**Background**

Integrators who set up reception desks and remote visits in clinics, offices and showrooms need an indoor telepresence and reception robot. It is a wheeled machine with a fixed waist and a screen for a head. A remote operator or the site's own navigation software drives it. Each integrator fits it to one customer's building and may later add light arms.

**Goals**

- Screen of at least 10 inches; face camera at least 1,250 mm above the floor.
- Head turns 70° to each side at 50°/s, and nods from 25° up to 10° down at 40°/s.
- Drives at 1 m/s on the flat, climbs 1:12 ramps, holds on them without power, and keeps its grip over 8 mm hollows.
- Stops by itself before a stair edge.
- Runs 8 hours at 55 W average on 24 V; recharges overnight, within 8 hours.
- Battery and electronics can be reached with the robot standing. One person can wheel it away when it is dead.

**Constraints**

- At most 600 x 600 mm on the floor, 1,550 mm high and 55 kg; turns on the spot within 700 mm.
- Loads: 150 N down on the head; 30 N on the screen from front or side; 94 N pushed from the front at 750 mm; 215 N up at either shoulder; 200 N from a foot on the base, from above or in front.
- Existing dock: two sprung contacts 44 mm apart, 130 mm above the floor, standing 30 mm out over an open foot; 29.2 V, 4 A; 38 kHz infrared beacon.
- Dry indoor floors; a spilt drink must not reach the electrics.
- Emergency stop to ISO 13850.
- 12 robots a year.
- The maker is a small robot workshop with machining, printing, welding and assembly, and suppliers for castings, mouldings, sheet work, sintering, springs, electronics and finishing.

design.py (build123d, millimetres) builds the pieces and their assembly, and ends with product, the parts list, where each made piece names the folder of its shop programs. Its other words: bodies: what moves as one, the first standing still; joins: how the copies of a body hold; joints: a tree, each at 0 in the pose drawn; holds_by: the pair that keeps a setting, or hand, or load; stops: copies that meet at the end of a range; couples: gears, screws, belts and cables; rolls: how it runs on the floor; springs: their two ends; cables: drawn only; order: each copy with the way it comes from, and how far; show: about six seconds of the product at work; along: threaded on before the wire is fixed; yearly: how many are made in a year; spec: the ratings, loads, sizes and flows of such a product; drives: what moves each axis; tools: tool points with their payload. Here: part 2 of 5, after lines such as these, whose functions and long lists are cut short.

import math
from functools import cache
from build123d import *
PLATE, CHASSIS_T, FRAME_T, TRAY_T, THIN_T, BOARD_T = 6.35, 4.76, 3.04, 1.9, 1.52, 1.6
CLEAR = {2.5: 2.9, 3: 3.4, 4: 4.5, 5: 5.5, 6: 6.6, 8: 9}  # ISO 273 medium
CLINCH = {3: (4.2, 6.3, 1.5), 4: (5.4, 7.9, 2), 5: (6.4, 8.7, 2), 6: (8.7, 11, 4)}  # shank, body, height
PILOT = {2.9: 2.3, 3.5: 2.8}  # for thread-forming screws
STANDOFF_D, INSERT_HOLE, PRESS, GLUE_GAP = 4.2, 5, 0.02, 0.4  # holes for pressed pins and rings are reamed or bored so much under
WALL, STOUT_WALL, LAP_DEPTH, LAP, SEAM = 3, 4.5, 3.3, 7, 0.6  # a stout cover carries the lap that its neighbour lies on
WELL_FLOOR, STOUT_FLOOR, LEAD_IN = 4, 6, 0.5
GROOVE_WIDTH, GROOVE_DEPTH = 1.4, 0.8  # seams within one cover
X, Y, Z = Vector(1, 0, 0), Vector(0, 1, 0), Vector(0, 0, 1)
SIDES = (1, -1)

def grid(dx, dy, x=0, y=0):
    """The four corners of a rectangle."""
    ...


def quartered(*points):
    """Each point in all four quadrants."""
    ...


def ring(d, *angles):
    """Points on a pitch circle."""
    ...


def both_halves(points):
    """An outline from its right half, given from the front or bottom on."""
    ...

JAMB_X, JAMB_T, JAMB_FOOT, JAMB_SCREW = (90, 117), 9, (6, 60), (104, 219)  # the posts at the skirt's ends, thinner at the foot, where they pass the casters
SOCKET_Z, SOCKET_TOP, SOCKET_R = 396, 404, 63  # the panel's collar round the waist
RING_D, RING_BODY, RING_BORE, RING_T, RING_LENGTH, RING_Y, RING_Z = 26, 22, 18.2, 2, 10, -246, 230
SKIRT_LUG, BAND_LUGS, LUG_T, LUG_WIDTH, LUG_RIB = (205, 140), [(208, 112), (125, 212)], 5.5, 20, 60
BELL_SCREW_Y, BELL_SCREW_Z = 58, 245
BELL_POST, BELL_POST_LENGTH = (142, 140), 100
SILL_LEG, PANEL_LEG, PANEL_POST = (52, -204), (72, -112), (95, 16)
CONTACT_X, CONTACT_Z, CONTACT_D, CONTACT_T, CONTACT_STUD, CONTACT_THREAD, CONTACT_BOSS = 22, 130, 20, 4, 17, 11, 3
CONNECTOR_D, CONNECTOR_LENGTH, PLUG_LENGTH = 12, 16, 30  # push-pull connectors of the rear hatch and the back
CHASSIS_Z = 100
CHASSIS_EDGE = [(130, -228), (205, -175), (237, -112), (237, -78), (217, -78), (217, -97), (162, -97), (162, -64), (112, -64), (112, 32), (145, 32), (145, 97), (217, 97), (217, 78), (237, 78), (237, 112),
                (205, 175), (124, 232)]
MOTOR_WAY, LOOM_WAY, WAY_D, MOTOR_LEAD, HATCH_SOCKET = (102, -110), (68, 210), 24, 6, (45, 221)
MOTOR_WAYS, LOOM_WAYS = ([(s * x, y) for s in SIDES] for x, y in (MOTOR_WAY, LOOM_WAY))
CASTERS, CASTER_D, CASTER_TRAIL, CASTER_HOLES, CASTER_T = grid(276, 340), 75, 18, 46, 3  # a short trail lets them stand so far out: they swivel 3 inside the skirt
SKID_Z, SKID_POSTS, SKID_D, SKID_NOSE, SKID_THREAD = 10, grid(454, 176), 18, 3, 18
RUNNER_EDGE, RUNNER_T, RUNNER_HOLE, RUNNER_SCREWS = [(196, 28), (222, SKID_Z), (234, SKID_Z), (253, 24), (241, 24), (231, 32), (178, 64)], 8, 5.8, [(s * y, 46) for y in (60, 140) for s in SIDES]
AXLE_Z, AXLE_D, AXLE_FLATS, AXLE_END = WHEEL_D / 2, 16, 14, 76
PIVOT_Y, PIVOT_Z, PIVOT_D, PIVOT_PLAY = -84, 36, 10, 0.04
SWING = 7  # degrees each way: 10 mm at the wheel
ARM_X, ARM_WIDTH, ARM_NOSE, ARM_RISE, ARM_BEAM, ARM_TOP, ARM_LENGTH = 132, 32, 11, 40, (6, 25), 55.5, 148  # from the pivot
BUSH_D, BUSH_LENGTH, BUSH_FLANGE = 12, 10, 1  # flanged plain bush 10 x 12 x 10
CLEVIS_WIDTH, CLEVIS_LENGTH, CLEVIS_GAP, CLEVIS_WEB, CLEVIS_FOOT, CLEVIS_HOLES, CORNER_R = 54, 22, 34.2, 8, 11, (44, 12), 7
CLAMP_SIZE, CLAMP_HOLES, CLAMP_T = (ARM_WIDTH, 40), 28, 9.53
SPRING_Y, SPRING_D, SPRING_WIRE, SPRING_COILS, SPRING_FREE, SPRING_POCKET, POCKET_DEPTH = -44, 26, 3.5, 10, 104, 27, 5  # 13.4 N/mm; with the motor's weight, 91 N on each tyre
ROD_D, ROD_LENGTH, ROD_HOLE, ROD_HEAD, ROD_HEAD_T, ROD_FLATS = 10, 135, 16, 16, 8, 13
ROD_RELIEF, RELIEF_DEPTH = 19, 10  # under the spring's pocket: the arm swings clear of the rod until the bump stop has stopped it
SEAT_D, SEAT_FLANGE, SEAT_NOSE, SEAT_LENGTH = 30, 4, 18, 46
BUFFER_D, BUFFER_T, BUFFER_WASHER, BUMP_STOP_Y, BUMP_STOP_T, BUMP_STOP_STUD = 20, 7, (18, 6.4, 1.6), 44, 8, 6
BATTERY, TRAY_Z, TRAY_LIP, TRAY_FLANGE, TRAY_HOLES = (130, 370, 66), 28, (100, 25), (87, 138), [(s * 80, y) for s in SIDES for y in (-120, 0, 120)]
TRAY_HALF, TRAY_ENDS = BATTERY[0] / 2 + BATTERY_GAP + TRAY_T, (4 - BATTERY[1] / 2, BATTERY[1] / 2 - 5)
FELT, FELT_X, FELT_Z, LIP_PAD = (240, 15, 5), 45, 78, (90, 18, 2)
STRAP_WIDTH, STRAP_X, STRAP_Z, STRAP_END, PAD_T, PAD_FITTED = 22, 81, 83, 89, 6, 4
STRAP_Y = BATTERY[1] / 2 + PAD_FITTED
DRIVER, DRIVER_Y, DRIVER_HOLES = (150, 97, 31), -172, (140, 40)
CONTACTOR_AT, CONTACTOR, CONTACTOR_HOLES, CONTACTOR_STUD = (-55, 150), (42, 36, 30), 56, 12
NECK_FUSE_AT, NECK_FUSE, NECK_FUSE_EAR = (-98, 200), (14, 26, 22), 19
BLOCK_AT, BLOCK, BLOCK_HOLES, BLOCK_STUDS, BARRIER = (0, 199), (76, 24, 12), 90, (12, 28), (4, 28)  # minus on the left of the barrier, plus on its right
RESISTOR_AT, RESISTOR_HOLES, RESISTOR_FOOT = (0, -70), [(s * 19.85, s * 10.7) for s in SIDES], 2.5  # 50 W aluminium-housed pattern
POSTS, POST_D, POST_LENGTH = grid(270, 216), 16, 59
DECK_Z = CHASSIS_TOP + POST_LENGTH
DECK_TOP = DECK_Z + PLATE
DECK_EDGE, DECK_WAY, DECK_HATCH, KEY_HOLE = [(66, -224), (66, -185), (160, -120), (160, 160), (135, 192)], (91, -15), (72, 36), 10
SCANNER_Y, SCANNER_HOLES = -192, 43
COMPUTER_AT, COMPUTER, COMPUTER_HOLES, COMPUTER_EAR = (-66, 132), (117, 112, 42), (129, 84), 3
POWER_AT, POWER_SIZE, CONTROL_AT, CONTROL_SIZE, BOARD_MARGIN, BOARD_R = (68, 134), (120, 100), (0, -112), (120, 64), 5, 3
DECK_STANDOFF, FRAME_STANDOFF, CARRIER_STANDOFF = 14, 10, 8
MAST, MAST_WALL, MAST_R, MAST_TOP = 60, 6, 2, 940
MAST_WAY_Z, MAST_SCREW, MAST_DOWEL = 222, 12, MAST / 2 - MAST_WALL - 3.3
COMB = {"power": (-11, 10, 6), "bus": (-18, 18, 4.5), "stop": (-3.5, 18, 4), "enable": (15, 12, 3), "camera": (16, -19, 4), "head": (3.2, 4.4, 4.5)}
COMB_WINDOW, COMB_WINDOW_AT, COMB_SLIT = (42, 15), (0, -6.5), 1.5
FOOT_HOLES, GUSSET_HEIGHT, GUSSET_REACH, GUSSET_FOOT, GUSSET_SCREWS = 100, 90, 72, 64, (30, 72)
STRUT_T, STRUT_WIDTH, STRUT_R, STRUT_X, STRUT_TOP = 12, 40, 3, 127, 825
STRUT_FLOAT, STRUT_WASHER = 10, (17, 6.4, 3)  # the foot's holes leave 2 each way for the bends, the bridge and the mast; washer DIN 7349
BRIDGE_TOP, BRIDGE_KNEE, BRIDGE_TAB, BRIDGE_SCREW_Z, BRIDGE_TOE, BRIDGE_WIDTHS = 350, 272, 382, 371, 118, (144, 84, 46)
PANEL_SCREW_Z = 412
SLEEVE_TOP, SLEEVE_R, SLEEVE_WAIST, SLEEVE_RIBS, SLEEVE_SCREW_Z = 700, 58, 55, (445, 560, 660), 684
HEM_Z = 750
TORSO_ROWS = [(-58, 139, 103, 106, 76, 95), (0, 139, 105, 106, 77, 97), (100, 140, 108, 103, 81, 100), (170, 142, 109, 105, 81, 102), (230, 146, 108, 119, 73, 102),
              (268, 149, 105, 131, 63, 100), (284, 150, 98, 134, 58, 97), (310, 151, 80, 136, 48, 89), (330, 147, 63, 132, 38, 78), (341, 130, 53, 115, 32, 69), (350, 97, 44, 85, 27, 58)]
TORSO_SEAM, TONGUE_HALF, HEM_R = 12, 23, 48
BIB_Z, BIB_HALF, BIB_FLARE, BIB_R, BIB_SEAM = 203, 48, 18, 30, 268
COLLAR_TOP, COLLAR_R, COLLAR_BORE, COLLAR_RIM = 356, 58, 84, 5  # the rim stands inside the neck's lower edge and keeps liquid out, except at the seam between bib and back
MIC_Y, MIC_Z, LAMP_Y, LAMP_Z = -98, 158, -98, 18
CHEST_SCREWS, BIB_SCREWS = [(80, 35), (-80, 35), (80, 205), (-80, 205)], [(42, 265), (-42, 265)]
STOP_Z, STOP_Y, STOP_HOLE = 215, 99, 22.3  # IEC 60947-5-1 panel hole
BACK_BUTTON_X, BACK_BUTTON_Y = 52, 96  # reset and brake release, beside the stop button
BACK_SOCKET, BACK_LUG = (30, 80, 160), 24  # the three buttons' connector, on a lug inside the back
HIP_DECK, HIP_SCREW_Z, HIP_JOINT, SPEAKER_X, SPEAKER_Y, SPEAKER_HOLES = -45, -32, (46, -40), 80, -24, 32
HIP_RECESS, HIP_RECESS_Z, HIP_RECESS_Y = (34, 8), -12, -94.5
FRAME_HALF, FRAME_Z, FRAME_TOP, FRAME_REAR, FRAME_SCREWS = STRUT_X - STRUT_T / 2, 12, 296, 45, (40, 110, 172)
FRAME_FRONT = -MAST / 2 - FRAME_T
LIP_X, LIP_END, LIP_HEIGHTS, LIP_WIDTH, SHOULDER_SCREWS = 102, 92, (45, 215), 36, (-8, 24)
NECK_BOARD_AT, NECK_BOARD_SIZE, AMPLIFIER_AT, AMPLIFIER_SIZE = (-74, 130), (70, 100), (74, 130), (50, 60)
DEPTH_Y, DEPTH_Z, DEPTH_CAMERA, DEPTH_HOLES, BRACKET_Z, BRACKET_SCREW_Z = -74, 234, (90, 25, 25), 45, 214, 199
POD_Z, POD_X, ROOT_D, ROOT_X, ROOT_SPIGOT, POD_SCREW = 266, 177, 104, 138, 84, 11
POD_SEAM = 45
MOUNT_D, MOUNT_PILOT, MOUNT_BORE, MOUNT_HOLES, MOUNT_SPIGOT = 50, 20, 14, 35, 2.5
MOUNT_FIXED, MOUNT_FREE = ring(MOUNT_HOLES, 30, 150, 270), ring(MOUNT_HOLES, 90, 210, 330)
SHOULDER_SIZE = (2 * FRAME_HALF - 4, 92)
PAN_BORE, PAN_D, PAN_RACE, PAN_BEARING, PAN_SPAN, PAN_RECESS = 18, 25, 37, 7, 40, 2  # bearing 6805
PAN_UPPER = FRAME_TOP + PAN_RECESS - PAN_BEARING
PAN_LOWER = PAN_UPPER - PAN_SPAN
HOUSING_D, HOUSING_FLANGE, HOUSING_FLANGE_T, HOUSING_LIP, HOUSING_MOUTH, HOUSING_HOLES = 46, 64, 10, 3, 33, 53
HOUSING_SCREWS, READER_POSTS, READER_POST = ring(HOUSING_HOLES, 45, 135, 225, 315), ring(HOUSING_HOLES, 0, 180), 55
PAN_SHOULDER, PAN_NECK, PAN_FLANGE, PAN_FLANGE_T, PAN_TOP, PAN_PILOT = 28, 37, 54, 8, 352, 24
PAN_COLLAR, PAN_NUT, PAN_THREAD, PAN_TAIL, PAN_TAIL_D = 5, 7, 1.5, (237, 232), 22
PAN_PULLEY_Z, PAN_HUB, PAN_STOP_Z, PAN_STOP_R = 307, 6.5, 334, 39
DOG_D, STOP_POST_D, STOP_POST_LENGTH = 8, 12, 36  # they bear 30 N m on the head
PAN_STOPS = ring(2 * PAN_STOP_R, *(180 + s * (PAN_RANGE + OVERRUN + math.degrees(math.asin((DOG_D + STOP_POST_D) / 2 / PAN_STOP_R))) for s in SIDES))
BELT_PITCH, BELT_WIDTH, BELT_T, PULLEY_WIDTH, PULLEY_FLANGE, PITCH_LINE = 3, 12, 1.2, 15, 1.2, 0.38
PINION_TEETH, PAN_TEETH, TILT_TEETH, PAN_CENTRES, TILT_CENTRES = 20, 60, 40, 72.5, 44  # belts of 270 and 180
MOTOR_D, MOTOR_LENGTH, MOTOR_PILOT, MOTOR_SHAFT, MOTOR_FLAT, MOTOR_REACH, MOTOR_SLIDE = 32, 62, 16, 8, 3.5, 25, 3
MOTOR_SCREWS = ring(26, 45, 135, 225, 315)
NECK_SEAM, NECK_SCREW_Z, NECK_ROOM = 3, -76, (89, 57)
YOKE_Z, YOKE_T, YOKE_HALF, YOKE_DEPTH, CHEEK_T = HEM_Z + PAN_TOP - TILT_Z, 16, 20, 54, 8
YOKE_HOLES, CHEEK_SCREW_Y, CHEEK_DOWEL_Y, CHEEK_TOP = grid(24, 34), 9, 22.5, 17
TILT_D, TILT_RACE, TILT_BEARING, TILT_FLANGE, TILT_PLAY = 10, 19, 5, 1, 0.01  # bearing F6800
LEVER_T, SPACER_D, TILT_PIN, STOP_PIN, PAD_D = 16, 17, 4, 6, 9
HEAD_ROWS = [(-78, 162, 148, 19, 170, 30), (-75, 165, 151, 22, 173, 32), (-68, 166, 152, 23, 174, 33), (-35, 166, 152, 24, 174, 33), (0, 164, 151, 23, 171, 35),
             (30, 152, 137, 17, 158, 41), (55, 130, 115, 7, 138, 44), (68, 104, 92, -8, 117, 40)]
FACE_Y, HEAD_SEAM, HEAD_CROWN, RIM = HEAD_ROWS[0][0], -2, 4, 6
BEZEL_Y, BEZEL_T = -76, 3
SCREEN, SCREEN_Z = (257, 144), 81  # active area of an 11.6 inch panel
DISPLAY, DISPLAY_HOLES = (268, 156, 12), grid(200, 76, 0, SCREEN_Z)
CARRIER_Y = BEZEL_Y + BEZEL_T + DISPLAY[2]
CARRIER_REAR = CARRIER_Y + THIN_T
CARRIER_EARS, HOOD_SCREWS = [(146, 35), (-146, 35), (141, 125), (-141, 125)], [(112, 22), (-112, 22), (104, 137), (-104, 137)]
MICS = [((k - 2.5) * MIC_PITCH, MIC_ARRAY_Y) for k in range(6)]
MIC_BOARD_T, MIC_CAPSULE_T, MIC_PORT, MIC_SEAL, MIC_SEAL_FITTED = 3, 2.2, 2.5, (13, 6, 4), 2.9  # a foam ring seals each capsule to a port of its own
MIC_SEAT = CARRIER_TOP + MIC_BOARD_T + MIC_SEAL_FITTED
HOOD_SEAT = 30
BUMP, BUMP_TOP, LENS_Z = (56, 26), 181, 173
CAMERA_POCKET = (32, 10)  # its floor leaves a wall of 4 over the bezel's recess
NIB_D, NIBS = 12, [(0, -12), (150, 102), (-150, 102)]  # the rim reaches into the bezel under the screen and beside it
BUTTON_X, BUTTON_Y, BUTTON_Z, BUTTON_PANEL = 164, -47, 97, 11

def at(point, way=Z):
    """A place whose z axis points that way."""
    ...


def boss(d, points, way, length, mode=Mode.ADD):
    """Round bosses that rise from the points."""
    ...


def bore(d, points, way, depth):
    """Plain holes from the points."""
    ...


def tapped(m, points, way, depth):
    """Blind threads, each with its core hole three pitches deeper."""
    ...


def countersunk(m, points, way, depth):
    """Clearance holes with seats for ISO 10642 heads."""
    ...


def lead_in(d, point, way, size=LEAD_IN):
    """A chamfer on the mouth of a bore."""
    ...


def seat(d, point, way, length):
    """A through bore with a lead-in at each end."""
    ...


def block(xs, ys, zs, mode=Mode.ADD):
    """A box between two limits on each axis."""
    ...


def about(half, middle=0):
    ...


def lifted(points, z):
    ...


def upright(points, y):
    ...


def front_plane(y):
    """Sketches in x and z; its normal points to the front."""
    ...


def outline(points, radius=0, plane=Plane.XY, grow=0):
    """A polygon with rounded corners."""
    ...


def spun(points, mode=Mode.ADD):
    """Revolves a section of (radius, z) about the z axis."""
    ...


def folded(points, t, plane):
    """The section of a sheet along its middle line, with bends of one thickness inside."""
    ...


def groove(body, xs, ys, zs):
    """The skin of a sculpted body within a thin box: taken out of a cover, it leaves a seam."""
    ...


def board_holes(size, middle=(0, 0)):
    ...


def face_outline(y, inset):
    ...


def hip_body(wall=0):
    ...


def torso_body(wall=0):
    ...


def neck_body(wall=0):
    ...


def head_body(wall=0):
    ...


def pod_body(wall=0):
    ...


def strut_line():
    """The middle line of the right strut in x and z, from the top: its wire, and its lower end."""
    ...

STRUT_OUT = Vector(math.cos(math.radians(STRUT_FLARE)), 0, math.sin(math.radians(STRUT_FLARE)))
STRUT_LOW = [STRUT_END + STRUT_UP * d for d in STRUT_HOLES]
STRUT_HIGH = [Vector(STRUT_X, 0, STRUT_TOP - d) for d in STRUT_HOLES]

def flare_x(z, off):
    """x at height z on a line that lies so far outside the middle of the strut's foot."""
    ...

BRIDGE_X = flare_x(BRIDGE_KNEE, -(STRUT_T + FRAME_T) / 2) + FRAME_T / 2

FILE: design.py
def make_sleeve():
    """One half of the waist column, drawn as the rear one."""
    height, screw = SLEEVE_TOP - SOCKET_Z, Vector(0, MAST / 2, SLEEVE_SCREW_Z - SOCKET_Z)
    with BuildPart() as p:
        with BuildSketch(Plane.XZ):
            with BuildLine():
                for wall in (0, WALL):
                    ThreePointArc((SLEEVE_R - wall, 0), (SLEEVE_WAIST - wall, height / 2), (SLEEVE_R - wall, height))
                for z in (0, height):
                    Line((SLEEVE_R, z), (SLEEVE_R - WALL, z))
            make_face()
        revolve(axis=Axis.Z, revolution_arc=180)
        for z in SLEEVE_RIBS:
            boss(2 * SLEEVE_WAIST - 1, [(0, 0, z - SOCKET_Z)], Z, WALL)
        block(about(MAST / 2 + 0.3), about(MAST / 2 + 0.3), (0, height), Mode.SUBTRACT)
        block(about(100), (-100, SEAM / 2), (0, height), Mode.SUBTRACT)
        boss(14, [screw], Y, SLEEVE_R - MAST / 2 - 2)
        bore(CLEAR[4], [screw], Y, WELL_FLOOR)
        bore(9, [screw + Y * WELL_FLOOR], Y, 40)
    return p.part


# ================================================================ covers of the torso
SPEAKERS = [(s * SPEAKER_X, SPEAKER_Y) for s in SIDES]
SPEAKER_SCREWS, HIP_SCREWS = [p for x, y in SPEAKERS for p in grid(SPEAKER_HOLES, SPEAKER_HOLES, x, y)], [(s * HIP_JOINT[0], HIP_JOINT[1]) for s in SIDES]


@cache
def whole_hip():
    """The black band under the chest, before it is parted at the mast."""
    joints, fixing = upright(HIP_SCREWS, 0), Vector(0, MAST / 2, HIP_SCREW_Z)
    with BuildPart() as room:
        add(hip_body(WALL))
        block(about(150), about(150), (HIP_DECK - WALL, HIP_DECK), Mode.SUBTRACT)
        bore(7, lifted(SPEAKER_SCREWS, HIP_DECK), -Z, 10)
        bore(14, [*joints, fixing], Y, 120)
        bore(14, joints, -Y, 18)
    with BuildPart() as p:
        add(hip_body())
        add(room.part, mode=Mode.SUBTRACT)
        bore(2 * SLEEVE_R + 1.5, [(0, 0, HIP_DECK - WALL)], -Z, 60)
        block(about(MAST / 2 + 0.4), about(MAST / 2 + 0.4), (HIP_DECK - 5, HIP_DECK + 1), Mode.SUBTRACT)
        block(about(12), (-MAST / 2 - 0.4, -MAST / 2 - STOUT_FLOOR), (HIP_DECK - WALL, HIP_SCREW_Z + 9))
        for s in SIDES:
            block((s * (FRAME_HALF - 1.5), s * 150), about(STRUT_WIDTH / 2 + 1), (-70, 20), Mode.SUBTRACT)
        bore(CLEAR[4], [*joints, fixing], Y, WELL_FLOOR)
        bore(9, [Vector(well) + Y * WELL_FLOOR for well in (*joints, fixing)], Y, 120)
        bore(PILOT[3.5], joints, -Y, 15)
        bore(35, lifted(SPEAKERS, HIP_DECK), -Z, WALL)
        bore(PILOT[2.9], lifted(SPEAKER_SCREWS, HIP_DECK), -Z, 8.5)
        with BuildSketch(Plane.XY.offset(HIP_DECK - 12)):
            with Locations(*SPEAKERS), GridLocations(0, 7, 1, 4):
                SlotOverall(26, 3)
        extrude(amount=-40, mode=Mode.SUBTRACT)
    return p.part


def make_front_hip():
    """It carries the speakers."""
    with BuildPart() as p:
        add(whole_hip())
        block(about(200), (-200, 0), about(200), Mode.INTERSECT)
        with BuildSketch(front_plane(HIP_RECESS_Y)):
            with Locations((0, HIP_RECESS_Z)):
                SlotOverall(*HIP_RECESS)
        extrude(amount=5, mode=Mode.SUBTRACT)
    return p.part


def make_rear_hip():
    with BuildPart() as p:
        add(whole_hip())
        block(about(200), (0, 200), about(200), Mode.INTERSECT)
    return p.part


@cache
def torso_skin():
    """The torso with the collar under the neck, and with the hem that runs down into the struts."""
    low = TORSO_ROWS[0][0] - 80
    with BuildPart() as p:
        add(torso_body())
        with BuildSketch(Plane.XZ):
            with BuildLine():
                Polyline((70, 316), (0, 316), (0, COLLAR_TOP), (COLLAR_R, COLLAR_TOP))
                RadiusArc((COLLAR_R, COLLAR_TOP), (70, 316), -110)
            make_face()
        revolve(axis=Axis.Z)
        for s in SIDES:
            extrude(outline([(s * TONGUE_HALF, 0), (s * 250, 0), (s * 250, low), (s * TONGUE_HALF, low)], HEM_R, Plane.YZ), 200, both=True, mode=Mode.SUBTRACT)
        boss(COLLAR_BORE + 2 * WALL, [(0, 0, COLLAR_TOP)], Z, COLLAR_RIM)
        bore(COLLAR_BORE, [(0, 0, COLLAR_TOP + COLLAR_RIM)], -Z, 30 + COLLAR_RIM)
        for s in SIDES:
            bore(ROOT_D + 2, [(s * (FRAME_HALF + 2), 0, POD_Z)], X * s, 40)
    return p.part


def bib_outline(grow):
    top = COLLAR_TOP + 60
    return outline(both_halves([(BIB_HALF, BIB_Z), (BIB_HALF + (top - BIB_Z) * math.tan(math.radians(BIB_FLARE)), top)]), BIB_R, front_plane(50), grow)


def make_chest():
    with BuildPart() as room:
        add(torso_body(STOUT_WALL))
        bore(11, upright(CHEST_SCREWS, FRAME_FRONT), -Y, 90)
        bore(15, [(0, MIC_Y, MIC_Z)], -Y, 20)
        bore(11, [(0, LAMP_Y, LAMP_Z)], -Y, 20)
    with BuildPart() as rebates:
        block(about(200), (TORSO_SEAM - SEAM, TORSO_SEAM + 20), (-100, 400))
        extrude(bib_outline(0), 200)
        add(torso_body(LAP_DEPTH), mode=Mode.SUBTRACT)
    with BuildPart() as p:
        add(torso_skin())
        block(about(200), (-200, TORSO_SEAM + LAP), (-100, 400), Mode.INTERSECT)
        add(room.part, mode=Mode.SUBTRACT)
        extrude(bib_outline(-LAP), 200, mode=Mode.SUBTRACT)
        add(rebates.part, mode=Mode.SUBTRACT)
        bore(PILOT[3.5], upright(CHEST_SCREWS, FRAME_FRONT), -Y, 15)
        bore(9.7 + GLUE_GAP, [(0, MIC_Y, MIC_Z)], -Y, 6)
        bore(5 + GLUE_GAP, [(0, LAMP_Y, LAMP_Z)], -Y, 20)
        with BuildSketch(front_plane(MIC_Y - 6)):
            with Locations((0, MIC_Z)):
                SlotOverall(12, 2.5)
        extrude(amount=10, mode=Mode.SUBTRACT)
    return p.part


def make_bib():
    with BuildPart() as room:
        add(torso_body(WALL))
        bore(11, upright(BIB_SCREWS, FRAME_FRONT), -Y, 90)
    with BuildPart() as p:
        add(torso_skin())
        block(about(200), (-200, TORSO_SEAM - SEAM), (0, 400), Mode.INTERSECT)
        extrude(bib_outline(-SEAM), 200, mode=Mode.INTERSECT)
        add(room.part, mode=Mode.SUBTRACT)
        add(groove(torso_body, about(100), (-120, -60), about(GROOVE_WIDTH / 2, BIB_SEAM)), mode=Mode.SUBTRACT)
        bore(PILOT[3.5], upright(BIB_SCREWS, FRAME_FRONT), -Y, 15)
        with BuildSketch(front_plane(-90)):  # the depth camera's window
            with Locations((0, DEPTH_Z)):
                SlotOverall(80, 17)
        extrude(amount=30, mode=Mode.SUBTRACT)
    return p.part


BACK_BUTTONS = [Vector(s * BACK_BUTTON_X, BACK_BUTTON_Y, STOP_Z) for s in SIDES]


def make_back():
    wells, (x, y, z) = [(s * LIP_X, FRAME_REAR, z) for s in SIDES for z in LIP_HEIGHTS], BACK_SOCKET
    with BuildPart() as room:
        add(torso_body(WALL))
        block(about(BACK_LUG / 2, x), (y - BACK_LUG / 2, 120), (z, z + WELL_FLOOR), Mode.SUBTRACT)
        bore(14, wells, Y, 70)
        bore(56, [(0, STOP_Y - WELL_FLOOR, STOP_Z)], Y, 20)
        bore(26, [b - Y * BUTTON_PANEL for b in BACK_BUTTONS], Y, 30)
    with BuildPart() as p:
        add(torso_skin())
        block(about(200), (TORSO_SEAM, 200), (-100, 400), Mode.INTERSECT)
        add(room.part, mode=Mode.SUBTRACT)
        bore(CLEAR[4], wells, Y, WELL_FLOOR)
        bore(9, [Vector(w) + Y * WELL_FLOOR for w in wells], Y, 70)
        bore(48, [(0, STOP_Y, STOP_Z)], Y, 20)
        bore(STOP_HOLE, [(0, STOP_Y, STOP_Z)], -Y, WELL_FLOOR)
        bore(20, BACK_BUTTONS, Y, 20)
        bore(12 + GLUE_GAP, BACK_BUTTONS, -Y, BUTTON_PANEL)
        bore(CONNECTOR_D + GLUE_GAP, [BACK_SOCKET], Z, WELL_FLOOR)
        with BuildSketch(front_plane(80)):
            with Locations((0, 110)), GridLocations(0, 10, 1, 6):
                SlotOverall(110, 4)
        extrude(amount=-40, mode=Mode.SUBTRACT)
    return p.part


def make_pod_root():
    """The black drum between torso and cap; its axis is z, from the face of the arm mount."""
    drum, top = POD_X - ROOT_X - SEAM, POD_X - ROOT_X + POD_SCREW + 8
    r, spigot, screw = ROOT_D / 2, ROOT_SPIGOT / 2, POD_X - ROOT_X + POD_SCREW
    with BuildPart() as p:
        spun([(MOUNT_PILOT / 2 + 0.2, 0), (r - WALL, 0), (r - WALL, -8), (r, -8), (r, drum - 1), (r - 1, drum), (spigot, drum), (spigot, top - 1), (spigot - 1, top), (spigot - WALL, top),
              (spigot - WALL, drum - WALL), (r - WALL, drum - WALL), (r - WALL, STOUT_FLOOR), (MOUNT_PILOT / 2 + 0.2, STOUT_FLOOR)])
        bore(CLEAR[4], lifted(MOUNT_FREE, 0), Z, STOUT_FLOOR)
        for s in SIDES:
            boss(9, [(s * (spigot - 1), 0, screw)], X * -s, 12)
            bore(PILOT[2.9], [(s * spigot, 0, screw)], X * -s, 12)
    return p.part


def make_pod_cap():
    inner = ROOT_SPIGOT / 2 + 0.05
    with BuildPart() as room:
        add(pod_body(WALL))
        for s in SIDES:
            bore(12, [(POD_SCREW, s * inner, 0)], Y * s, 30)
        block((0, WALL), about(80), about(80), Mode.SUBTRACT)
        boss(ROOT_SPIGOT + 0.8, [(-1, 0, 0)], X, WALL + 2)
    with BuildPart() as p:
        add(pod_body())
        add([room.part, groove(pod_body, about(GROOVE_WIDTH / 2, POD_SEAM), about(80), about(80))], mode=Mode.SUBTRACT)
        for s in SIDES:
            bore(CLEAR[3], [(POD_SCREW, s * inner, 0)], Y * s, WALL)
            bore(7, [(POD_SCREW, s * (inner + WALL), 0)], Y * s, 30)
    return p.part


# ================================================================ covers of neck and head
def neck_wells(side):
    return [(s * (YOKE_HALF + CHEEK_T / 2), side * YOKE_DEPTH / 2, NECK_SCREW_Z) for s in SIDES]


def make_front_neck():
    with BuildPart() as room:
        add(neck_body(STOUT_WALL))
        bore(10, neck_wells(-1), -Y, 30)
    with BuildPart() as rebate:
        block(about(100), (NECK_SEAM - SEAM, 30), about(120))
        add(neck_body(LAP_DEPTH), mode=Mode.SUBTRACT)
    with BuildPart() as p:
        add(neck_body())
        block(about(100), (-100, NECK_SEAM + LAP - 2), about(120), Mode.INTERSECT)
        add([room.part, rebate.part], mode=Mode.SUBTRACT)
        bore(CLEAR[3], neck_wells(-1), -Y, WALL)
        bore(6.5, [Vector(w) - Y * WALL for w in neck_wells(-1)], -Y, 30)
    return p.part


def make_rear_neck():
    with BuildPart() as room:
        add(neck_body(WALL))
        bore(10, neck_wells(1), Y, 30)
    with BuildPart() as p:
        add(neck_body())
        block(about(100), (NECK_SEAM, 100), about(120), Mode.INTERSECT)
        add(room.part, mode=Mode.SUBTRACT)
        bore(CLEAR[3], neck_wells(1), Y, WALL)
        bore(6.5, [Vector(w) + Y * WALL for w in neck_wells(1)], Y, 30)
    return p.part


@cache
def head_skin():
    """The head, with the socket in which it nods on the ball of the neck."""
    with BuildPart() as p:
        add(head_body())
        with BuildSketch(Plane.XZ):
            Ellipse(*NECK_ROOM)
            split(bisect_by=Plane.XZ)
        revolve(axis=Axis.X, mode=Mode.SUBTRACT)
    return p.part


def make_head_rim():
    button = Vector(BUTTON_X, BUTTON_Y, BUTTON_Z)
    with BuildPart() as room:
        add(head_body(STOUT_WALL))
        bore(9, upright(CARRIER_EARS, CARRIER_Y), -Y, 20)
        bore(26, [button - X * BUTTON_PANEL], X, 20)
        block(about(CAMERA_POCKET[0] / 2), (FACE_Y + 2, FACE_Y + 18), about(CAMERA_POCKET[1] / 2, LENS_Z))  # the face camera's pocket
        bore(MIC_SEAL[0] + 2, lifted(MICS, MIC_SEAT), Z, 10)  # flat seats for the microphones' seals
    with BuildPart() as rebate:
        block(about(200), (HEAD_SEAM - SEAM, 30), about(200))
        add(head_body(LAP_DEPTH), mode=Mode.SUBTRACT)
    with BuildPart() as bump:
        with BuildSketch(front_plane(FACE_Y - 0.5)):
            with Locations((0, BUMP_TOP - 8)):
                SlotOverall(BUMP[0], 16)
        extrude(amount=-BUMP[1])
        fillet(bump.faces().sort_by(Axis.Y)[-1].edges(), 7)
        fillet(bump.faces().sort_by(Axis.Y)[0].edges(), 2)
    with BuildPart() as p:
        add(head_skin())
        block(about(200), (-100, HEAD_SEAM + LAP), about(200), Mode.INTERSECT)
        extrude(face_outline(FACE_Y, RIM), BEZEL_Y + BEZEL_T - FACE_Y, dir=Y, mode=Mode.SUBTRACT)
        boss(NIB_D, upright(NIBS, FACE_Y), Y, BEZEL_Y + BEZEL_T - FACE_Y)
        add(bump.part)
        with Locations(at(button, -X)):
            Cone(10, 16, 8, align=(Align.CENTER, Align.CENTER, Align.MIN))
        add([room.part, rebate.part], mode=Mode.SUBTRACT)
        block(about(DISPLAY[0] / 2 + 0.5), (FACE_Y, CARRIER_Y), about(DISPLAY[1] / 2 + 0.5, SCREEN_Z), Mode.SUBTRACT)
        bore(PILOT[2.9], upright(CARRIER_EARS, CARRIER_Y), -Y, 10)
        bore(6, [(0, FACE_Y - 1, LENS_Z)], Y, 4)
        bore(12 + GLUE_GAP, [button], -X, BUTTON_PANEL)
        bore(MIC_PORT, lifted(MICS, MIC_SEAT), Z, 30)  # microphone ports
    return p.part


def make_bezel():
    with BuildPart() as p:
        with BuildSketch(front_plane(BEZEL_Y)) as s:
            add(front_plane(BEZEL_Y).to_local_coords(face_outline(BEZEL_Y, RIM + 0.4)))
            with Locations(*NIBS):
                Circle(NIB_D / 2 + 0.4, mode=Mode.SUBTRACT)
            fillet([s.vertices().sort_by_distance(Vector(x, z) + (Y if x else X) * (side * NIB_D / 2))[0] for x, z in NIBS for side in SIDES], 1)
            with Locations((0, SCREEN_Z)):
                RectangleRounded(SCREEN[0] + 3, SCREEN[1] + 3, 3, mode=Mode.SUBTRACT)
        extrude(amount=-BEZEL_T)
    return p.part


def make_hood():
    """The back of the head"""
    wells = upright(HOOD_SCREWS, CARRIER_REAR)
    with BuildPart() as room:
        add(head_body(WALL))
        bore(13, wells, Y, 150)
    with BuildPart() as p:
        add(head_skin())
        block(about(200), (HEAD_SEAM, 100), about(200), Mode.INTERSECT)
        add(room.part, mode=Mode.SUBTRACT)
        boss(12, wells, Y, HEAD_SEAM - CARRIER_REAR + 1)
        bore(STANDOFF_D + 0.5, wells, Y, CARRIER_STANDOFF)
        bore(CLEAR[3], wells, Y, HOOD_SEAT)
        bore(7, [Vector(w) + Y * HOOD_SEAT for w in wells], Y, 150)
        with BuildSketch(front_plane(HEAD_ROWS[-1][0])):
            with Locations((0, 70)), GridLocations(0, 10, 1, 5):
                SlotOverall(120, 4)
        extrude(amount=WALL + 1, mode=Mode.SUBTRACT)
    return p.part


# ================================================================ chassis and running gear
CLEVIS_SCREWS = [p for s in SIDES for p in grid(*CLEVIS_HOLES, s * ARM_X, PIVOT_Y)]
CASTER_SCREWS = [p for x, y in CASTERS for p in grid(CASTER_HOLES, CASTER_HOLES, x, y)]
GEAR_SCREWS = [(x + s * holes / 2, y) for (x, y), holes in ((CONTACTOR_AT, CONTACTOR_HOLES), (BLOCK_AT, BLOCK_HOLES)) for s in SIDES] + [(NECK_FUSE_AT[0], NECK_FUSE_AT[1] - NECK_FUSE_EAR)]
RESISTOR_SCREWS = [(RESISTOR_AT[0] + x, RESISTOR_AT[1] + y) for x, y in RESISTOR_HOLES]
DRIVER_SCREWS, COMPUTER_SCREWS = grid(*DRIVER_HOLES, 0, DRIVER_Y), grid(*COMPUTER_HOLES, *COMPUTER_AT)
SKIRT_SCREWS, BUMP_STOPS = quartered(SKIRT_LUG, JAMB_SCREW), [(s * ARM_X, BUMP_STOP_Y) for s in SIDES]
CHASSIS_THREADS = {3: RESISTOR_SCREWS, 4: [*SKIRT_SCREWS, *quartered(*BAND_LUGS), *DRIVER_SCREWS, *GEAR_SCREWS], 5: [*CASTER_SCREWS, *TRAY_HOLES, *BUMP_STOPS]}
DECK_THREADS = {4: [*((s * x, y) for x, y in (BELL_POST, SILL_LEG) for s in SIDES), *COMPUTER_SCREWS], 6: [(s * ARM_X, -SPRING_Y) for s in SIDES]}
DECK_STANDOFFS = [*board_holes(POWER_SIZE, POWER_AT), *board_holes(CONTROL_SIZE, CONTROL_AT)]
MAST_DOWELS = [(s * MAST_DOWEL, s * MAST_DOWEL) for s in SIDES]


def make_chassis():
    with BuildPart() as p:
        extrude(outline(both_halves(CHASSIS_EDGE), 6), CHASSIS_T)
        bore(WAY_D, lifted([*MOTOR_WAYS, *LOOM_WAYS], 0), Z, CHASSIS_T)
        bore(CLEAR[5], lifted(CLEVIS_SCREWS, 0), Z, CHASSIS_T)
        bore(CLEAR[6], lifted([*POSTS, *SKID_POSTS], 0), Z, CHASSIS_T)
        bore(CONNECTOR_D + GLUE_GAP, [(*HATCH_SOCKET, 0)], Z, CHASSIS_T)
        for m, points in CHASSIS_THREADS.items():
            bore(m, lifted(points, 0), Z, CHASSIS_T)
    return p.part


def make_deck():
    with BuildPart() as p:
        with BuildSketch():
            add(outline(both_halves(DECK_EDGE), 10))
            Circle(15, mode=Mode.SUBTRACT)
            with Locations(CONTACTOR_AT):
                RectangleRounded(*DECK_HATCH, 8, mode=Mode.SUBTRACT)  # over the contactor's studs and screws
        extrude(amount=PLATE)
        bore(WAY_D, [(*DECK_WAY, 0)], Z, PLATE)
        bore(KEY_HOLE, lifted(DRIVER_SCREWS[::2], 0), Z, PLATE)
        bore(CLEAR[8], lifted(grid(FOOT_HOLES, FOOT_HOLES), 0), Z, PLATE)
        bore(CLEAR[6], lifted([*POSTS, (ARM_X, SPRING_Y), (-ARM_X, SPRING_Y)], 0), Z, PLATE)
        bore(CLEAR[2.5], lifted(grid(SCANNER_HOLES, SCANNER_HOLES, 0, SCANNER_Y), 0), Z, PLATE)
        bore(STANDOFF_D, lifted(DECK_STANDOFFS, 0), Z, PLATE)
        bore(6 - PRESS, lifted(MAST_DOWELS, 0), Z, PLATE)
        for m, points in DECK_THREADS.items():
            bore(m, lifted(points, 0), Z, PLATE)
    return p.part


END_THREAD = 14


def pillar(d, length):
    """A bar with an M6 thread in each end."""
    with BuildPart() as p:
        boss(d, [(0, 0, 0)], Z, length)
        chamfer(p.edges().filter_by(GeomType.CIRCLE), 0.5)
        tapped(6, [(0, 0, 0)], Z, END_THREAD)
        tapped(6, [(0, 0, length)], -Z, END_THREAD)
    return p.part


def make_deck_post():
    return pillar(POST_D, POST_LENGTH)


def make_skid_post():
    """Under the chassis, outside a wheel; from its sole."""
    r, length = SKID_D / 2, CHASSIS_Z - SKID_Z
    with BuildPart() as p:
        spun([(0, 0), (r - SKID_NOSE, 0), (r, SKID_NOSE), (r, length - 0.5), (r - 0.5, length), (0, length)])
        tapped(6, [(0, 0, length)], -Z, SKID_THREAD)
    return p.part

def make_skid_runner():
    """On a wall of the battery tray, with a toe under each hatch that rides over a sill; its x points to the rear."""
    with BuildPart() as p:
        extrude(outline(both_halves(RUNNER_EDGE), 2), RUNNER_T / 2, both=True)
        bore(RUNNER_HOLE, lifted(RUNNER_SCREWS, -RUNNER_T / 2), Z, RUNNER_T)
    return p.part


def make_spring_rod():
    """Between its head and the buffer, spring and seat are caged on the arm; a spanner holds it by the flats."""
    r, head, neck = ROD_D / 2, ROD_HEAD / 2, ROD_LENGTH - ROD_HEAD_T
    with BuildPart() as p:
        spun([(0, 0), (r - 0.5, 0), (r, 0.5), (r, neck), (head, neck), (head, ROD_LENGTH - 0.5), (head - 0.5, ROD_LENGTH), (0, ROD_LENGTH)])
        for s in SIDES:
            block((s * ROD_FLATS / 2, s * ROD_HEAD), about(ROD_HEAD), (neck, ROD_LENGTH), Mode.SUBTRACT)
        tapped(6, [(0, 0, 0)], Z, END_THREAD)
        tapped(6, [(0, 0, ROD_LENGTH)], -Z, END_THREAD)
    return p.part


def make_spring_seat():
    """It bears on the rod's head; its nose guides the spring."""
    with BuildPart() as p:
        spun([(ROD_D / 2 + 0.1, 0), (SEAT_D / 2, 0), (SEAT_D / 2, -SEAT_FLANGE), (SEAT_NOSE / 2, -SEAT_FLANGE), (SEAT_NOSE / 2, 1 - SEAT_LENGTH), (SEAT_NOSE / 2 - 1, -SEAT_LENGTH), (ROD_D / 2 + 0.1, -SEAT_LENGTH)])
    return p.part


SPRING_Z = PIVOT_Z + ARM_BEAM[1] - POCKET_DEPTH
SEAT_Z = DECK_Z - ROD_HEAD_T
SPRING_FITTED = SEAT_Z - SEAT_FLANGE - SPRING_Z


def make_wheel_spring():
    return tube(SPRING_D, SPRING_D - 2 * SPRING_WIRE, SPRING_FITTED)


CLAMP_SCREWS = [(0, s * CLAMP_HOLES / 2) for s in SIDES]
CLAMP_THREAD = 16
# the tail's top, which meets the bump stop at the end of the swing
ARM_TAIL = round((CHASSIS_Z - BUMP_STOP_T - PIVOT_Z) * math.cos(math.radians(SWING)) - (BUMP_STOP_Y + BUFFER_D / 2 - PIVOT_Y) * math.sin(math.radians(SWING)), 1)


def swing_arm_side():
    """A nose round the pivot, a beam under the spring, a saddle for the axle, and a tail."""
    (low, high), (front, rear), run = ARM_BEAM, about(CLAMP_SIZE[1] / 2, -PIVOT_Y), 1 / math.tan(math.radians(ARM_RISE))
    upper, lower = ring(2 * ARM_NOSE, ARM_RISE + 90, ARM_RISE - 90)
    corners = [(upper[0] + (high - upper[1]) * run, high), (front, high), (front, ARM_TOP), (rear, ARM_TOP), (rear, ARM_TAIL), (ARM_LENGTH, ARM_TAIL), (ARM_LENGTH, high), (front, low), (lower[0] + (low - lower[1]) * run, low)]
    with BuildSketch(Plane.YZ) as s:
        with BuildLine():
            Polyline(upper, *corners, lower)
            CenterArc((0, 0), ARM_NOSE, ARM_RISE + 90, 180)
        make_face()
        for radius, chosen in ((CORNER_R, (0, 1, 4, 7, 8)), (2, (2, 3, 5, 6))):
            fillet([s.vertices().sort_by_distance(corners[k])[0] for k in chosen], radius)
    return s.sketch


def make_swing_arm():
    """From its pivot: the pocket of the spring, then the channel for the motor's axle."""
    axle, pocket = -PIVOT_Y, (0, SPRING_Y - PIVOT_Y, ARM_BEAM[1])
    with BuildPart() as p:
        extrude(swing_arm_side(), ARM_WIDTH / 2, both=True)
        block(about(ARM_WIDTH), about(AXLE_D / 2 + 0.1, axle), (AXLE_Z - AXLE_FLATS / 2 - PIVOT_Z, ARM_TOP), Mode.SUBTRACT)
        seat(BUSH_D, (-ARM_WIDTH / 2, 0, 0), X, ARM_WIDTH)
        bore(SPRING_POCKET, [pocket], -Z, POCKET_DEPTH)
        bore(ROD_RELIEF, [pocket], -Z, POCKET_DEPTH + RELIEF_DEPTH)
        bore(ROD_HOLE, [pocket], -Z, ARM_BEAM[1])
        tapped(6, [(x, axle + y, ARM_TOP) for x, y in CLAMP_SCREWS], -Z, CLAMP_THREAD)
    return p.part


def make_axle_clamp():
    with BuildPart() as p:
        with BuildSketch():
            RectangleRounded(*CLAMP_SIZE, 4)
        extrude(amount=CLAMP_T)
        bore(CLEAR[6], lifted(CLAMP_SCREWS, 0), Z, CLAMP_T)
    return p.part


CLEVIS_TOP, CLEVIS_THREAD = CHASSIS_Z - PIVOT_Z, 10


def clevis_side():
    with BuildSketch(Plane.XZ) as s:
        with Locations((0, -CLEVIS_FOOT)):
            Rectangle(CLEVIS_WIDTH, CLEVIS_TOP + CLEVIS_FOOT, align=(Align.CENTER, Align.MIN))
            Rectangle(CLEVIS_GAP, CLEVIS_TOP + CLEVIS_FOOT - CLEVIS_WEB, align=(Align.CENTER, Align.MIN), mode=Mode.SUBTRACT)
        fillet(s.vertices().group_by(Axis.Y)[1], CORNER_R)
        fillet(s.vertices().group_by(Axis.Y)[0], 2)  # they lead the arm in
    return s.sketch


def make_clevis():
    with BuildPart() as p:
        extrude(clevis_side(), CLEVIS_LENGTH / 2, both=True)
        seat(PIVOT_D, (-CLEVIS_WIDTH / 2, 0, 0), X, CLEVIS_WIDTH)
        tapped(5, lifted(grid(*CLEVIS_HOLES), CLEVIS_TOP), -Z, CLEVIS_THREAD)
    return p.part


PIN_HEAD, PIN_GROOVE, PIN_LENGTH = (14, 2.5), (8, CLEVIS_WIDTH + 0.1, 1.05), CLEVIS_WIDTH + 3.5  # groove for a DIN 6799 clip: diameter, place, width


def make_pivot_pin():
    r, (groove_d, groove_at, groove_width) = (PIVOT_D - PIVOT_PLAY) / 2, PIN_GROOVE
    with BuildPart() as p:
        spun([(0, PIN_HEAD[1]), (PIN_HEAD[0] / 2, PIN_HEAD[1]), (PIN_HEAD[0] / 2, 0), (r, 0), (r, 0.7 - PIN_LENGTH), (r - 0.7, -PIN_LENGTH), (0, -PIN_LENGTH)])
        spun([(groove_d / 2, -groove_at), (r + 1, -groove_at), (r + 1, -groove_at - groove_width), (groove_d / 2, -groove_at - groove_width)], Mode.SUBTRACT)
    return p.part


def make_battery_tray():
    """A channel under the chassis, with a lip in front and two ears for the strap: the battery slides out to the rear."""
    mid, half, lip, ear = TRAY_T / 2, BATTERY[1] / 2, CHASSIS_Z - TRAY_Z - TRAY_T / 2, STRAP_Z - TRAY_Z
    side, stop, front, rear = TRAY_HALF - mid, half + LIP_PAD[2] + mid, *TRAY_ENDS
    channel = [(-side, mid), (side, mid)]
    with BuildPart() as p:
        extrude(folded([(-TRAY_FLANGE[0], lip), (-side, lip), *channel, (side, lip), (TRAY_FLANGE[0], lip)], TRAY_T, Plane.XZ), TRAY_FLANGE[1], both=True)
        extrude(folded([(-side, ear + STRAP_WIDTH / 2), *channel, (side, ear + STRAP_WIDTH / 2)], TRAY_T, front_plane(rear)), rear - front)
        extrude(folded([(front, mid), (-stop, mid), (-stop, TRAY_LIP[1])], TRAY_T, Plane.YZ), TRAY_LIP[0] / 2, both=True)
        for s in SIDES:
            extrude(folded([(s * side, rear), (s * side, STRAP_Y - mid), (s * STRAP_END, STRAP_Y - mid)], TRAY_T, Plane.XY.offset(ear)), STRAP_WIDTH / 2, both=True)
            bore(CLINCH[5][0], [(s * TRAY_HALF, y, z - TRAY_Z) for y, z in RUNNER_SCREWS], X * -s, TRAY_T)
        bore(CLEAR[5], lifted(TRAY_HOLES, lip - mid), Z, TRAY_T)
        bore(CLINCH[4][0], [(s * STRAP_X, STRAP_Y, ear) for s in SIDES], -Y, TRAY_T)
    return p.part


def make_battery_strap():
    """Across the tray's mouth; its foam presses the battery against the lip's pad."""
    with BuildPart() as p:
        case((2 * STRAP_END, STRAP_WIDTH, TRAY_T))
        bore(CLEAR[4], [(s * STRAP_X, 0, 0) for s in SIDES], Z, TRAY_T)
    return p.part


def make_battery_pad():
    with BuildPart() as p:
        with BuildSketch():
            RectangleRounded(BATTERY[0] - 30, STRAP_WIDTH - 4, 4)
        extrude(amount=PAD_T)
    return p.part


def make_lip_pad():
    """Hard rubber, which keeps the pack off the bend of the lip."""
    with BuildPart() as p:
        case(LIP_PAD)
    return p.part


def make_battery_felt():
    """Beside and over the pack: it slides in between four strips, which hold it sideways and down."""
    with BuildPart() as p:
        case(FELT)
    return p.part


def make_charge_contact():
    with BuildPart() as p:
        spun([(0, CONTACT_T), (CONTACT_D / 2 - 1, CONTACT_T), (CONTACT_D / 2, CONTACT_T - 1), (CONTACT_D / 2, 0), (2.5, 0), (2.5, 0.6 - CONTACT_STUD), (1.9, -CONTACT_STUD), (0, -CONTACT_STUD)])
    return p.part


def make_sensor_ring():
    """The bright bezel in the black panel."""
    with BuildPart() as p:
        spun([(RING_BORE / 2, RING_T), (RING_D / 2 - 0.6, RING_T), (RING_D / 2, RING_T - 0.6), (RING_D / 2, 0), (RING_BODY / 2, 0),
              (RING_BODY / 2, RING_T + 0.5 - RING_LENGTH), (RING_BODY / 2 - 0.5, RING_T - RING_LENGTH), (RING_BORE / 2, RING_T - RING_LENGTH)])
    return p.part


# ================================================================ mast, bridges, struts
# thread, face, places across and heights above the floor
MAST_THREADS = [(6, way, (-MAST_SCREW, MAST_SCREW), [DECK_TOP + z for z in GUSSET_SCREWS]) for way in (Y, -Y)] + [(6, way, (-MAST_SCREW, MAST_SCREW), [BRIDGE_SCREW_Z]) for way in (X, -X)]
MAST_THREADS += [(4, way, (0,), [PANEL_SCREW_Z, SLEEVE_SCREW_Z]) for way in (Y, -Y)] + [(4, Y, (0,), [HEM_Z + HIP_SCREW_Z])]
MAST_THREADS += [(6, -Y, (-MAST_SCREW, MAST_SCREW), [HEM_Z + z for z in FRAME_SCREWS])]
MAST_HOLES = [(m, way * (MAST / 2) + way.cross(Z) * u + Z * (z - DECK_TOP), -way) for m, way, across, heights in MAST_THREADS for u in across for z in heights]
MAST_WAYS = [(X * (s * MAST / 2) + Z * (MAST_WAY_Z - DECK_TOP), X * -s) for s in SIDES]


def make_mast():
    with BuildPart() as p:
        with BuildSketch():
            RectangleRounded(MAST, MAST, MAST_R)
            Rectangle(MAST - 2 * MAST_WALL, MAST - 2 * MAST_WALL, mode=Mode.SUBTRACT)
        extrude(amount=MAST_TOP - DECK_TOP)
        for m, point, way in MAST_HOLES:
            bore(m, [point], way, MAST_WALL)
        for point, way in MAST_WAYS:
            bore(WAY_D, [point], way, MAST_WALL)
    return p.part


def make_cable_comb():
    """Rubber on the mast's top: each cable comes up through the window with its plug, snaps sideways through a slit, and hangs clear of the edge"""
    with BuildPart() as p:
        with BuildSketch():
            RectangleRounded(MAST - 2, MAST - 2, MAST_R)
            with Locations(COMB_WINDOW_AT):
                RectangleRounded(*COMB_WINDOW, 1, mode=Mode.SUBTRACT)
            for x, y, d in COMB.values():
                with Locations((x, y)):
                    Circle(d / 2, mode=Mode.SUBTRACT)
                with Locations((x, (y + COMB_WINDOW_AT[1]) / 2)):
                    Rectangle(COMB_SLIT, abs(y - COMB_WINDOW_AT[1]), mode=Mode.SUBTRACT)
        extrude(amount=PAD_T)
    return p.part


def make_mast_foot():
    """A web on the mast, two gussets and two feet, drawn as the rear one"""
    t, half = FRAME_T, MAST / 2
    root, toe = half + 2 * t, half + 10
    with BuildPart() as p:
        extrude(folded([(t / 2 - half, toe), (t / 2 - half, half + t / 2), (half - t / 2, half + t / 2), (half - t / 2, toe)], t, Plane.XY.offset(14)), GUSSET_HEIGHT - 14)
        for s in SIDES:
            extrude(outline([(toe, 12), (GUSSET_REACH, 12), (GUSSET_REACH, 26), (toe, GUSSET_HEIGHT)], plane=Plane.YZ.offset(s * (half - t / 2))), t / 2, both=True)
            extrude(folded([(s * (half - t / 2), 12), (s * (half - t / 2), t / 2), (s * GUSSET_FOOT, t / 2)], t, front_plane(GUSSET_REACH)), GUSSET_REACH - toe)
        bore(CLEAR[8], [(s * FOOT_HOLES / 2, FOOT_HOLES / 2, 0) for s in SIDES], Z, t)
        bore(CLEAR[6], [(s * MAST_SCREW, half, z) for s in SIDES for z in GUSSET_SCREWS], Y, root - half - t)
    return p.part


def make_bridge():
    """From the deck over to the mast, drawn as the right one; it carries a strut, a bell half and the panel"""
    mid, (wide, narrow, tab), off = FRAME_T / 2, BRIDGE_WIDTHS, -(STRUT_T + FRAME_T) / 2
    top, leg, drop = BRIDGE_TOP - mid, BRIDGE_X - mid, Z * DECK_TOP
    line = [(BRIDGE_TOE, DECK_TOP + mid), (leg, DECK_TOP + mid), (leg, BRIDGE_KNEE), (flare_x(top, off), top), (MAST / 2 + mid, top), (MAST / 2 + mid, BRIDGE_TAB)]
    with BuildPart() as p:
        extrude(folded([(x, z - DECK_TOP) for x, z in line], FRAME_T, Plane.XZ), wide / 2, both=True)
        shoulder = BELL_SCREW_Z + 10 - DECK_TOP
        for s in SIDES:
            extrude(outline([(s * wide / 2, shoulder), (s * narrow / 2, shoulder + 12), (s * narrow / 2, 300), (s * wide / 2, 300)], plane=Plane.YZ), 200, mode=Mode.SUBTRACT)
            extrude(outline([(90, s * narrow / 2), (45, s * tab / 2), (0, s * tab / 2), (0, s * narrow / 2)]), 300, mode=Mode.SUBTRACT)
        with BuildSketch(Plane.YZ.offset(BRIDGE_X)):
            with Locations((0, 52)):
                RectangleRounded(80, 56, 12)
        extrude(amount=-FRAME_T, mode=Mode.SUBTRACT)
        bore(CLEAR[6], [(ARM_X, s * SPRING_Y, 0) for s in SIDES], Z, FRAME_T)
        bore(CLEAR[6], [Vector(MAST / 2, s * MAST_SCREW, BRIDGE_SCREW_Z) - drop for s in SIDES], X, FRAME_T)
        bore(CLINCH[4][0], [Vector(BRIDGE_X, s * BELL_SCREW_Y, BELL_SCREW_Z) - drop for s in SIDES], -X, FRAME_T)
        bore(CLINCH[6][0], [point - drop for point in STRUT_LOW], -STRUT_OUT, STRUT_T)
    return p.part


STRUT_ORIGIN = Vector(STRUT_X, 0, STRUT_TOP)
STRUT_SEATS = [(point + way * (STRUT_T / 2), way) for points, way in ((STRUT_HIGH, X), (STRUT_LOW, STRUT_OUT)) for point in points]


def make_strut():
    """The right one, from the middle of its top end."""
    with BuildPart() as p:
        with BuildSketch():
            RectangleRounded(STRUT_T, STRUT_WIDTH, STRUT_R)
        sweep(path=Pos(-STRUT_ORIGIN) * (Plane.XZ * strut_line()[0]))
        countersunk(6, [point - STRUT_ORIGIN for point, way in STRUT_SEATS[:2]], -X, STRUT_T)
        bore(STRUT_FLOAT, [point - STRUT_ORIGIN for point, way in STRUT_SEATS[2:]], -STRUT_OUT, STRUT_T)
    return p.part


# ================================================================ torso frame
FRAME_STANDOFFS = [*board_holes(NECK_BOARD_SIZE, NECK_BOARD_AT), *board_holes(AMPLIFIER_SIZE, AMPLIFIER_AT)]
SHOULDER_HOLES = [(s * LIP_X, y) for s in SIDES for y in SHOULDER_SCREWS]
BRACKET_SCREWS = [(s * 20, BRACKET_SCREW_Z) for s in SIDES]


def make_torso_frame():
    """A channel on the front of the mast, with lips for the back cover and ears for the shoulder plate."""
    t = FRAME_T
    side, web, edge, top = FRAME_HALF - t / 2, FRAME_FRONT + t / 2, FRAME_REAR - 9, FRAME_TOP - 16
    with BuildPart() as p:
        extrude(folded([(-side, edge), (-side, web), (side, web), (side, edge)], t, Plane.XY.offset(FRAME_Z)), top - FRAME_Z)
        for s in SIDES:
            for z in LIP_HEIGHTS:
                extrude(folded([(s * side, edge), (s * side, FRAME_REAR - t / 2), (s * LIP_END, FRAME_REAR - t / 2)], t, Plane.XY.offset(z)), LIP_WIDTH / 2, both=True)
            extrude(folded([(s * side, top), (s * side, FRAME_TOP - t / 2), (s * LIP_END, FRAME_TOP - t / 2)], t, front_plane(edge)), edge + 21)
            bore(CLINCH[4][0], [(s * LIP_X, FRAME_REAR, z) for z in LIP_HEIGHTS], -Y, t)
            bore(CLINCH[6][0], [(s * FRAME_HALF, 0, point.Z - HEM_Z) for point in STRUT_HIGH], X * -s, t)
            bore(MOUNT_PILOT + 0.3, [(s * FRAME_HALF, 0, POD_Z)], X * -s, t)
            bore(CLEAR[4], [(s * FRAME_HALF, y, POD_Z + z) for y, z in MOUNT_FIXED], X * -s, t)
        bore(CLINCH[5][0], lifted(SHOULDER_HOLES, FRAME_TOP), -Z, t)
        bore(CLEAR[6], [(s * MAST_SCREW, FRAME_FRONT, z) for s in SIDES for z in FRAME_SCREWS], Y, t)
        bore(CLEAR[4], upright([*CHEST_SCREWS, *BIB_SCREWS], FRAME_FRONT), Y, t)
        bore(CLINCH[4][0], upright(BRACKET_SCREWS, FRAME_FRONT), Y, t)
        bore(STANDOFF_D, upright(FRAME_STANDOFFS, FRAME_FRONT), Y, t)
        with BuildSketch(front_plane(FRAME_FRONT)):
            with Locations((62, 232), (-62, 232)):
                RectangleRounded(50, 30, 10)
            with Locations((52, 58), (-52, 58)):
                RectangleRounded(26, 34, 10)
        extrude(amount=-t, mode=Mode.SUBTRACT)
    return p.part


def make_camera_bracket():
    """From the middle of its foot on the torso frame."""
    mid, reach, rise = THIN_T / 2, DEPTH_Y - FRAME_FRONT, DEPTH_Z - BRACKET_SCREW_Z
    with BuildPart() as p:
        extrude(folded([(-mid, -8), (-mid, BRACKET_Z - BRACKET_SCREW_Z), (reach + mid, BRACKET_Z - BRACKET_SCREW_Z), (reach + mid, rise + 9)], THIN_T, Plane.YZ), 31, both=True)
        bore(CLEAR[4], [(x, 0, 0) for x, z in BRACKET_SCREWS], -Y, THIN_T)
        bore(CLEAR[3], [(s * DEPTH_HOLES / 2, reach, rise) for s in SIDES], Y, THIN_T)
    return p.part


MOUNT_LENGTH = ROOT_X - FRAME_HALF


def make_arm_mount():
    """Where an arm would be bolted on; the pod covers it."""
    with BuildPart() as p:
        boss(MOUNT_D, [(0, 0, 0)], Z, MOUNT_LENGTH)
        boss(MOUNT_PILOT, [(0, 0, -MOUNT_SPIGOT)], Z, MOUNT_LENGTH + 2 * MOUNT_SPIGOT)
        chamfer([e for e in p.edges().filter_by(GeomType.CIRCLE) if e.radius > MOUNT_PILOT or not 0 <= e.arc_center.Z <= MOUNT_LENGTH], 0.5)
        bore(MOUNT_BORE, [(0, 0, -MOUNT_SPIGOT)], Z, MOUNT_LENGTH + 2 * MOUNT_SPIGOT)
        bore(4, lifted([*MOUNT_FIXED, *MOUNT_FREE], 0), Z, MOUNT_LENGTH)
    return p.part


# ================================================================ pan joint
def motor_slots(pilot):
    """Slots along x in which a gearmotor slides to tension its belt."""
    with BuildSketch() as s:
        SlotCenterToCenter(MOTOR_SLIDE, pilot)
        if pilot < MOTOR_D:
            with Locations(*MOTOR_SCREWS):
                SlotCenterToCenter(MOTOR_SLIDE, CLEAR[3] + 0.1)
    return s.sketch


SHOULDER_WAY = (-66, 0)


def make_shoulder_plate():
    """It carries housing, motor and stops of the pan joint; the upper bearing stands 2 into it, as its pilot."""
    with BuildPart() as p:
        with BuildSketch():
            RectangleRounded(*SHOULDER_SIZE, 14)
            Circle(HOUSING_MOUTH / 2, mode=Mode.SUBTRACT)
            with Locations(SHOULDER_WAY):
                RectangleRounded(36, 50, 10, mode=Mode.SUBTRACT)
            with Locations((PAN_CENTRES, 0)):
                add(motor_slots(MOTOR_PILOT + 0.4), mode=Mode.SUBTRACT)
        extrude(amount=PLATE)
        bore(PAN_RACE + 0.1, [(0, 0, 0)], Z, PAN_RECESS)
        lead_in(PAN_RACE + 0.1, (0, 0, 0), Z)
        countersunk(5, lifted(HOUSING_SCREWS, PLATE), -Z, PLATE)
        bore(CLEAR[5], lifted(SHOULDER_HOLES, 0), Z, PLATE)
        bore(CLEAR[6], lifted(PAN_STOPS, 0), Z, PLATE)
    return p.part


def make_pan_stop():
    return pillar(STOP_POST_D, STOP_POST_LENGTH)


HOUSING_DEPTH = FRAME_TOP - PAN_LOWER


def make_pan_housing():
    """From its top face. Both bearings go in from above, down to the lip."""
    low, r, race = -HOUSING_DEPTH - HOUSING_LIP, HOUSING_D / 2, PAN_RACE / 2
    with BuildPart() as p:
        spun([(race + 0.5, 0), (HOUSING_FLANGE / 2, 0), (HOUSING_FLANGE / 2, 0.5 - HOUSING_FLANGE_T), (HOUSING_FLANGE / 2 - 0.5, -HOUSING_FLANGE_T), (r, -HOUSING_FLANGE_T), (r, low + 1), (r - 1, low),
              (HOUSING_MOUTH / 2, low), (HOUSING_MOUTH / 2, -HOUSING_DEPTH), (race, -HOUSING_DEPTH), (race, -0.5)])
        bore(5, lifted(HOUSING_SCREWS, 0), -Z, HOUSING_FLANGE_T)
        bore(3, lifted(READER_POSTS, 0), -Z, HOUSING_FLANGE_T)
    return p.part


PAN_SEAT_TOP, PAN_PULLEY_TOP = PAN_UPPER + PAN_BEARING, PAN_PULLEY_Z + PULLEY_WIDTH + PAN_HUB
PAN_SET_Z, DIMPLE_D, DIMPLE_DEPTH = PAN_PULLEY_TOP - PAN_HUB / 2, 4.2, 2
# radius and height of the shaft's outside, from its flange's face down
PAN_SHAFT = [(PAN_PILOT / 2 - 0.5, 2), (PAN_PILOT / 2 - 0.02, 1.5), (PAN_PILOT / 2 - 0.02, 0), (PAN_FLANGE / 2, 0), (PAN_FLANGE / 2, -PAN_FLANGE_T), (PAN_NECK / 2, -PAN_FLANGE_T),
             *((r, z - PAN_TOP) for r, z in ((PAN_NECK / 2, PAN_PULLEY_TOP), (PAN_SHOULDER / 2 - 0.01, PAN_PULLEY_TOP), (PAN_SHOULDER / 2 - 0.01, PAN_SEAT_TOP), (PAN_D / 2, PAN_SEAT_TOP), (PAN_D / 2, PAN_TAIL[0] + 1),
                                             (PAN_D / 2 - 1, PAN_TAIL[0]), (PAN_TAIL_D / 2 - 0.02, PAN_TAIL[0]), (PAN_TAIL_D / 2 - 0.02, PAN_TAIL[1] + 0.5), (PAN_TAIL_D / 2 - 0.5, PAN_TAIL[1])))]


def make_pan_shaft():
    """Hollow for the head's cables: flange, stop dog, pulley seat, bearing seat, M25 x 1.5 and encoder seat."""
    with BuildPart() as p:
        spun([(PAN_BORE / 2, PAN_SHAFT[0][1]), *PAN_SHAFT, (PAN_BORE / 2, PAN_SHAFT[-1][1])])
        bore(4, lifted(YOKE_HOLES, 0), -Z, PAN_FLANGE_T)
        bore(DOG_D - PRESS, [(0, 0, PAN_STOP_Z - PAN_TOP)], -X, PAN_NECK)
        bore(DIMPLE_D, [(0, PAN_SHOULDER / 2, PAN_SET_Z - PAN_TOP)], -Y, DIMPLE_DEPTH)
    return p.part


def tube(outside, inside, length, lead=0):
    with BuildPart() as p:
        boss(outside, [(0, 0, 0)], Z, length)
        if lead:
            chamfer(p.edges().filter_by(GeomType.CIRCLE), lead)
        bore(inside, [(0, 0, 0)], Z, length)
    return p.part


# outside, inside, length
OUTER_SPACER, INNER_SPACER = (PAN_RACE - 0.1, HOUSING_MOUTH, PAN_SPAN - PAN_BEARING), (PAN_SHOULDER + 0.6, PAN_D + 0.1, PAN_SPAN - PAN_BEARING)
NUT_SPACER, LEVER_SPACER = (*INNER_SPACER[:2], PAN_COLLAR), (SPACER_D, TILT_D + 0.2, YOKE_HALF - LEVER_T / 2 - 0.2)


def make_outer_spacer():
    return tube(*OUTER_SPACER, 0.3)
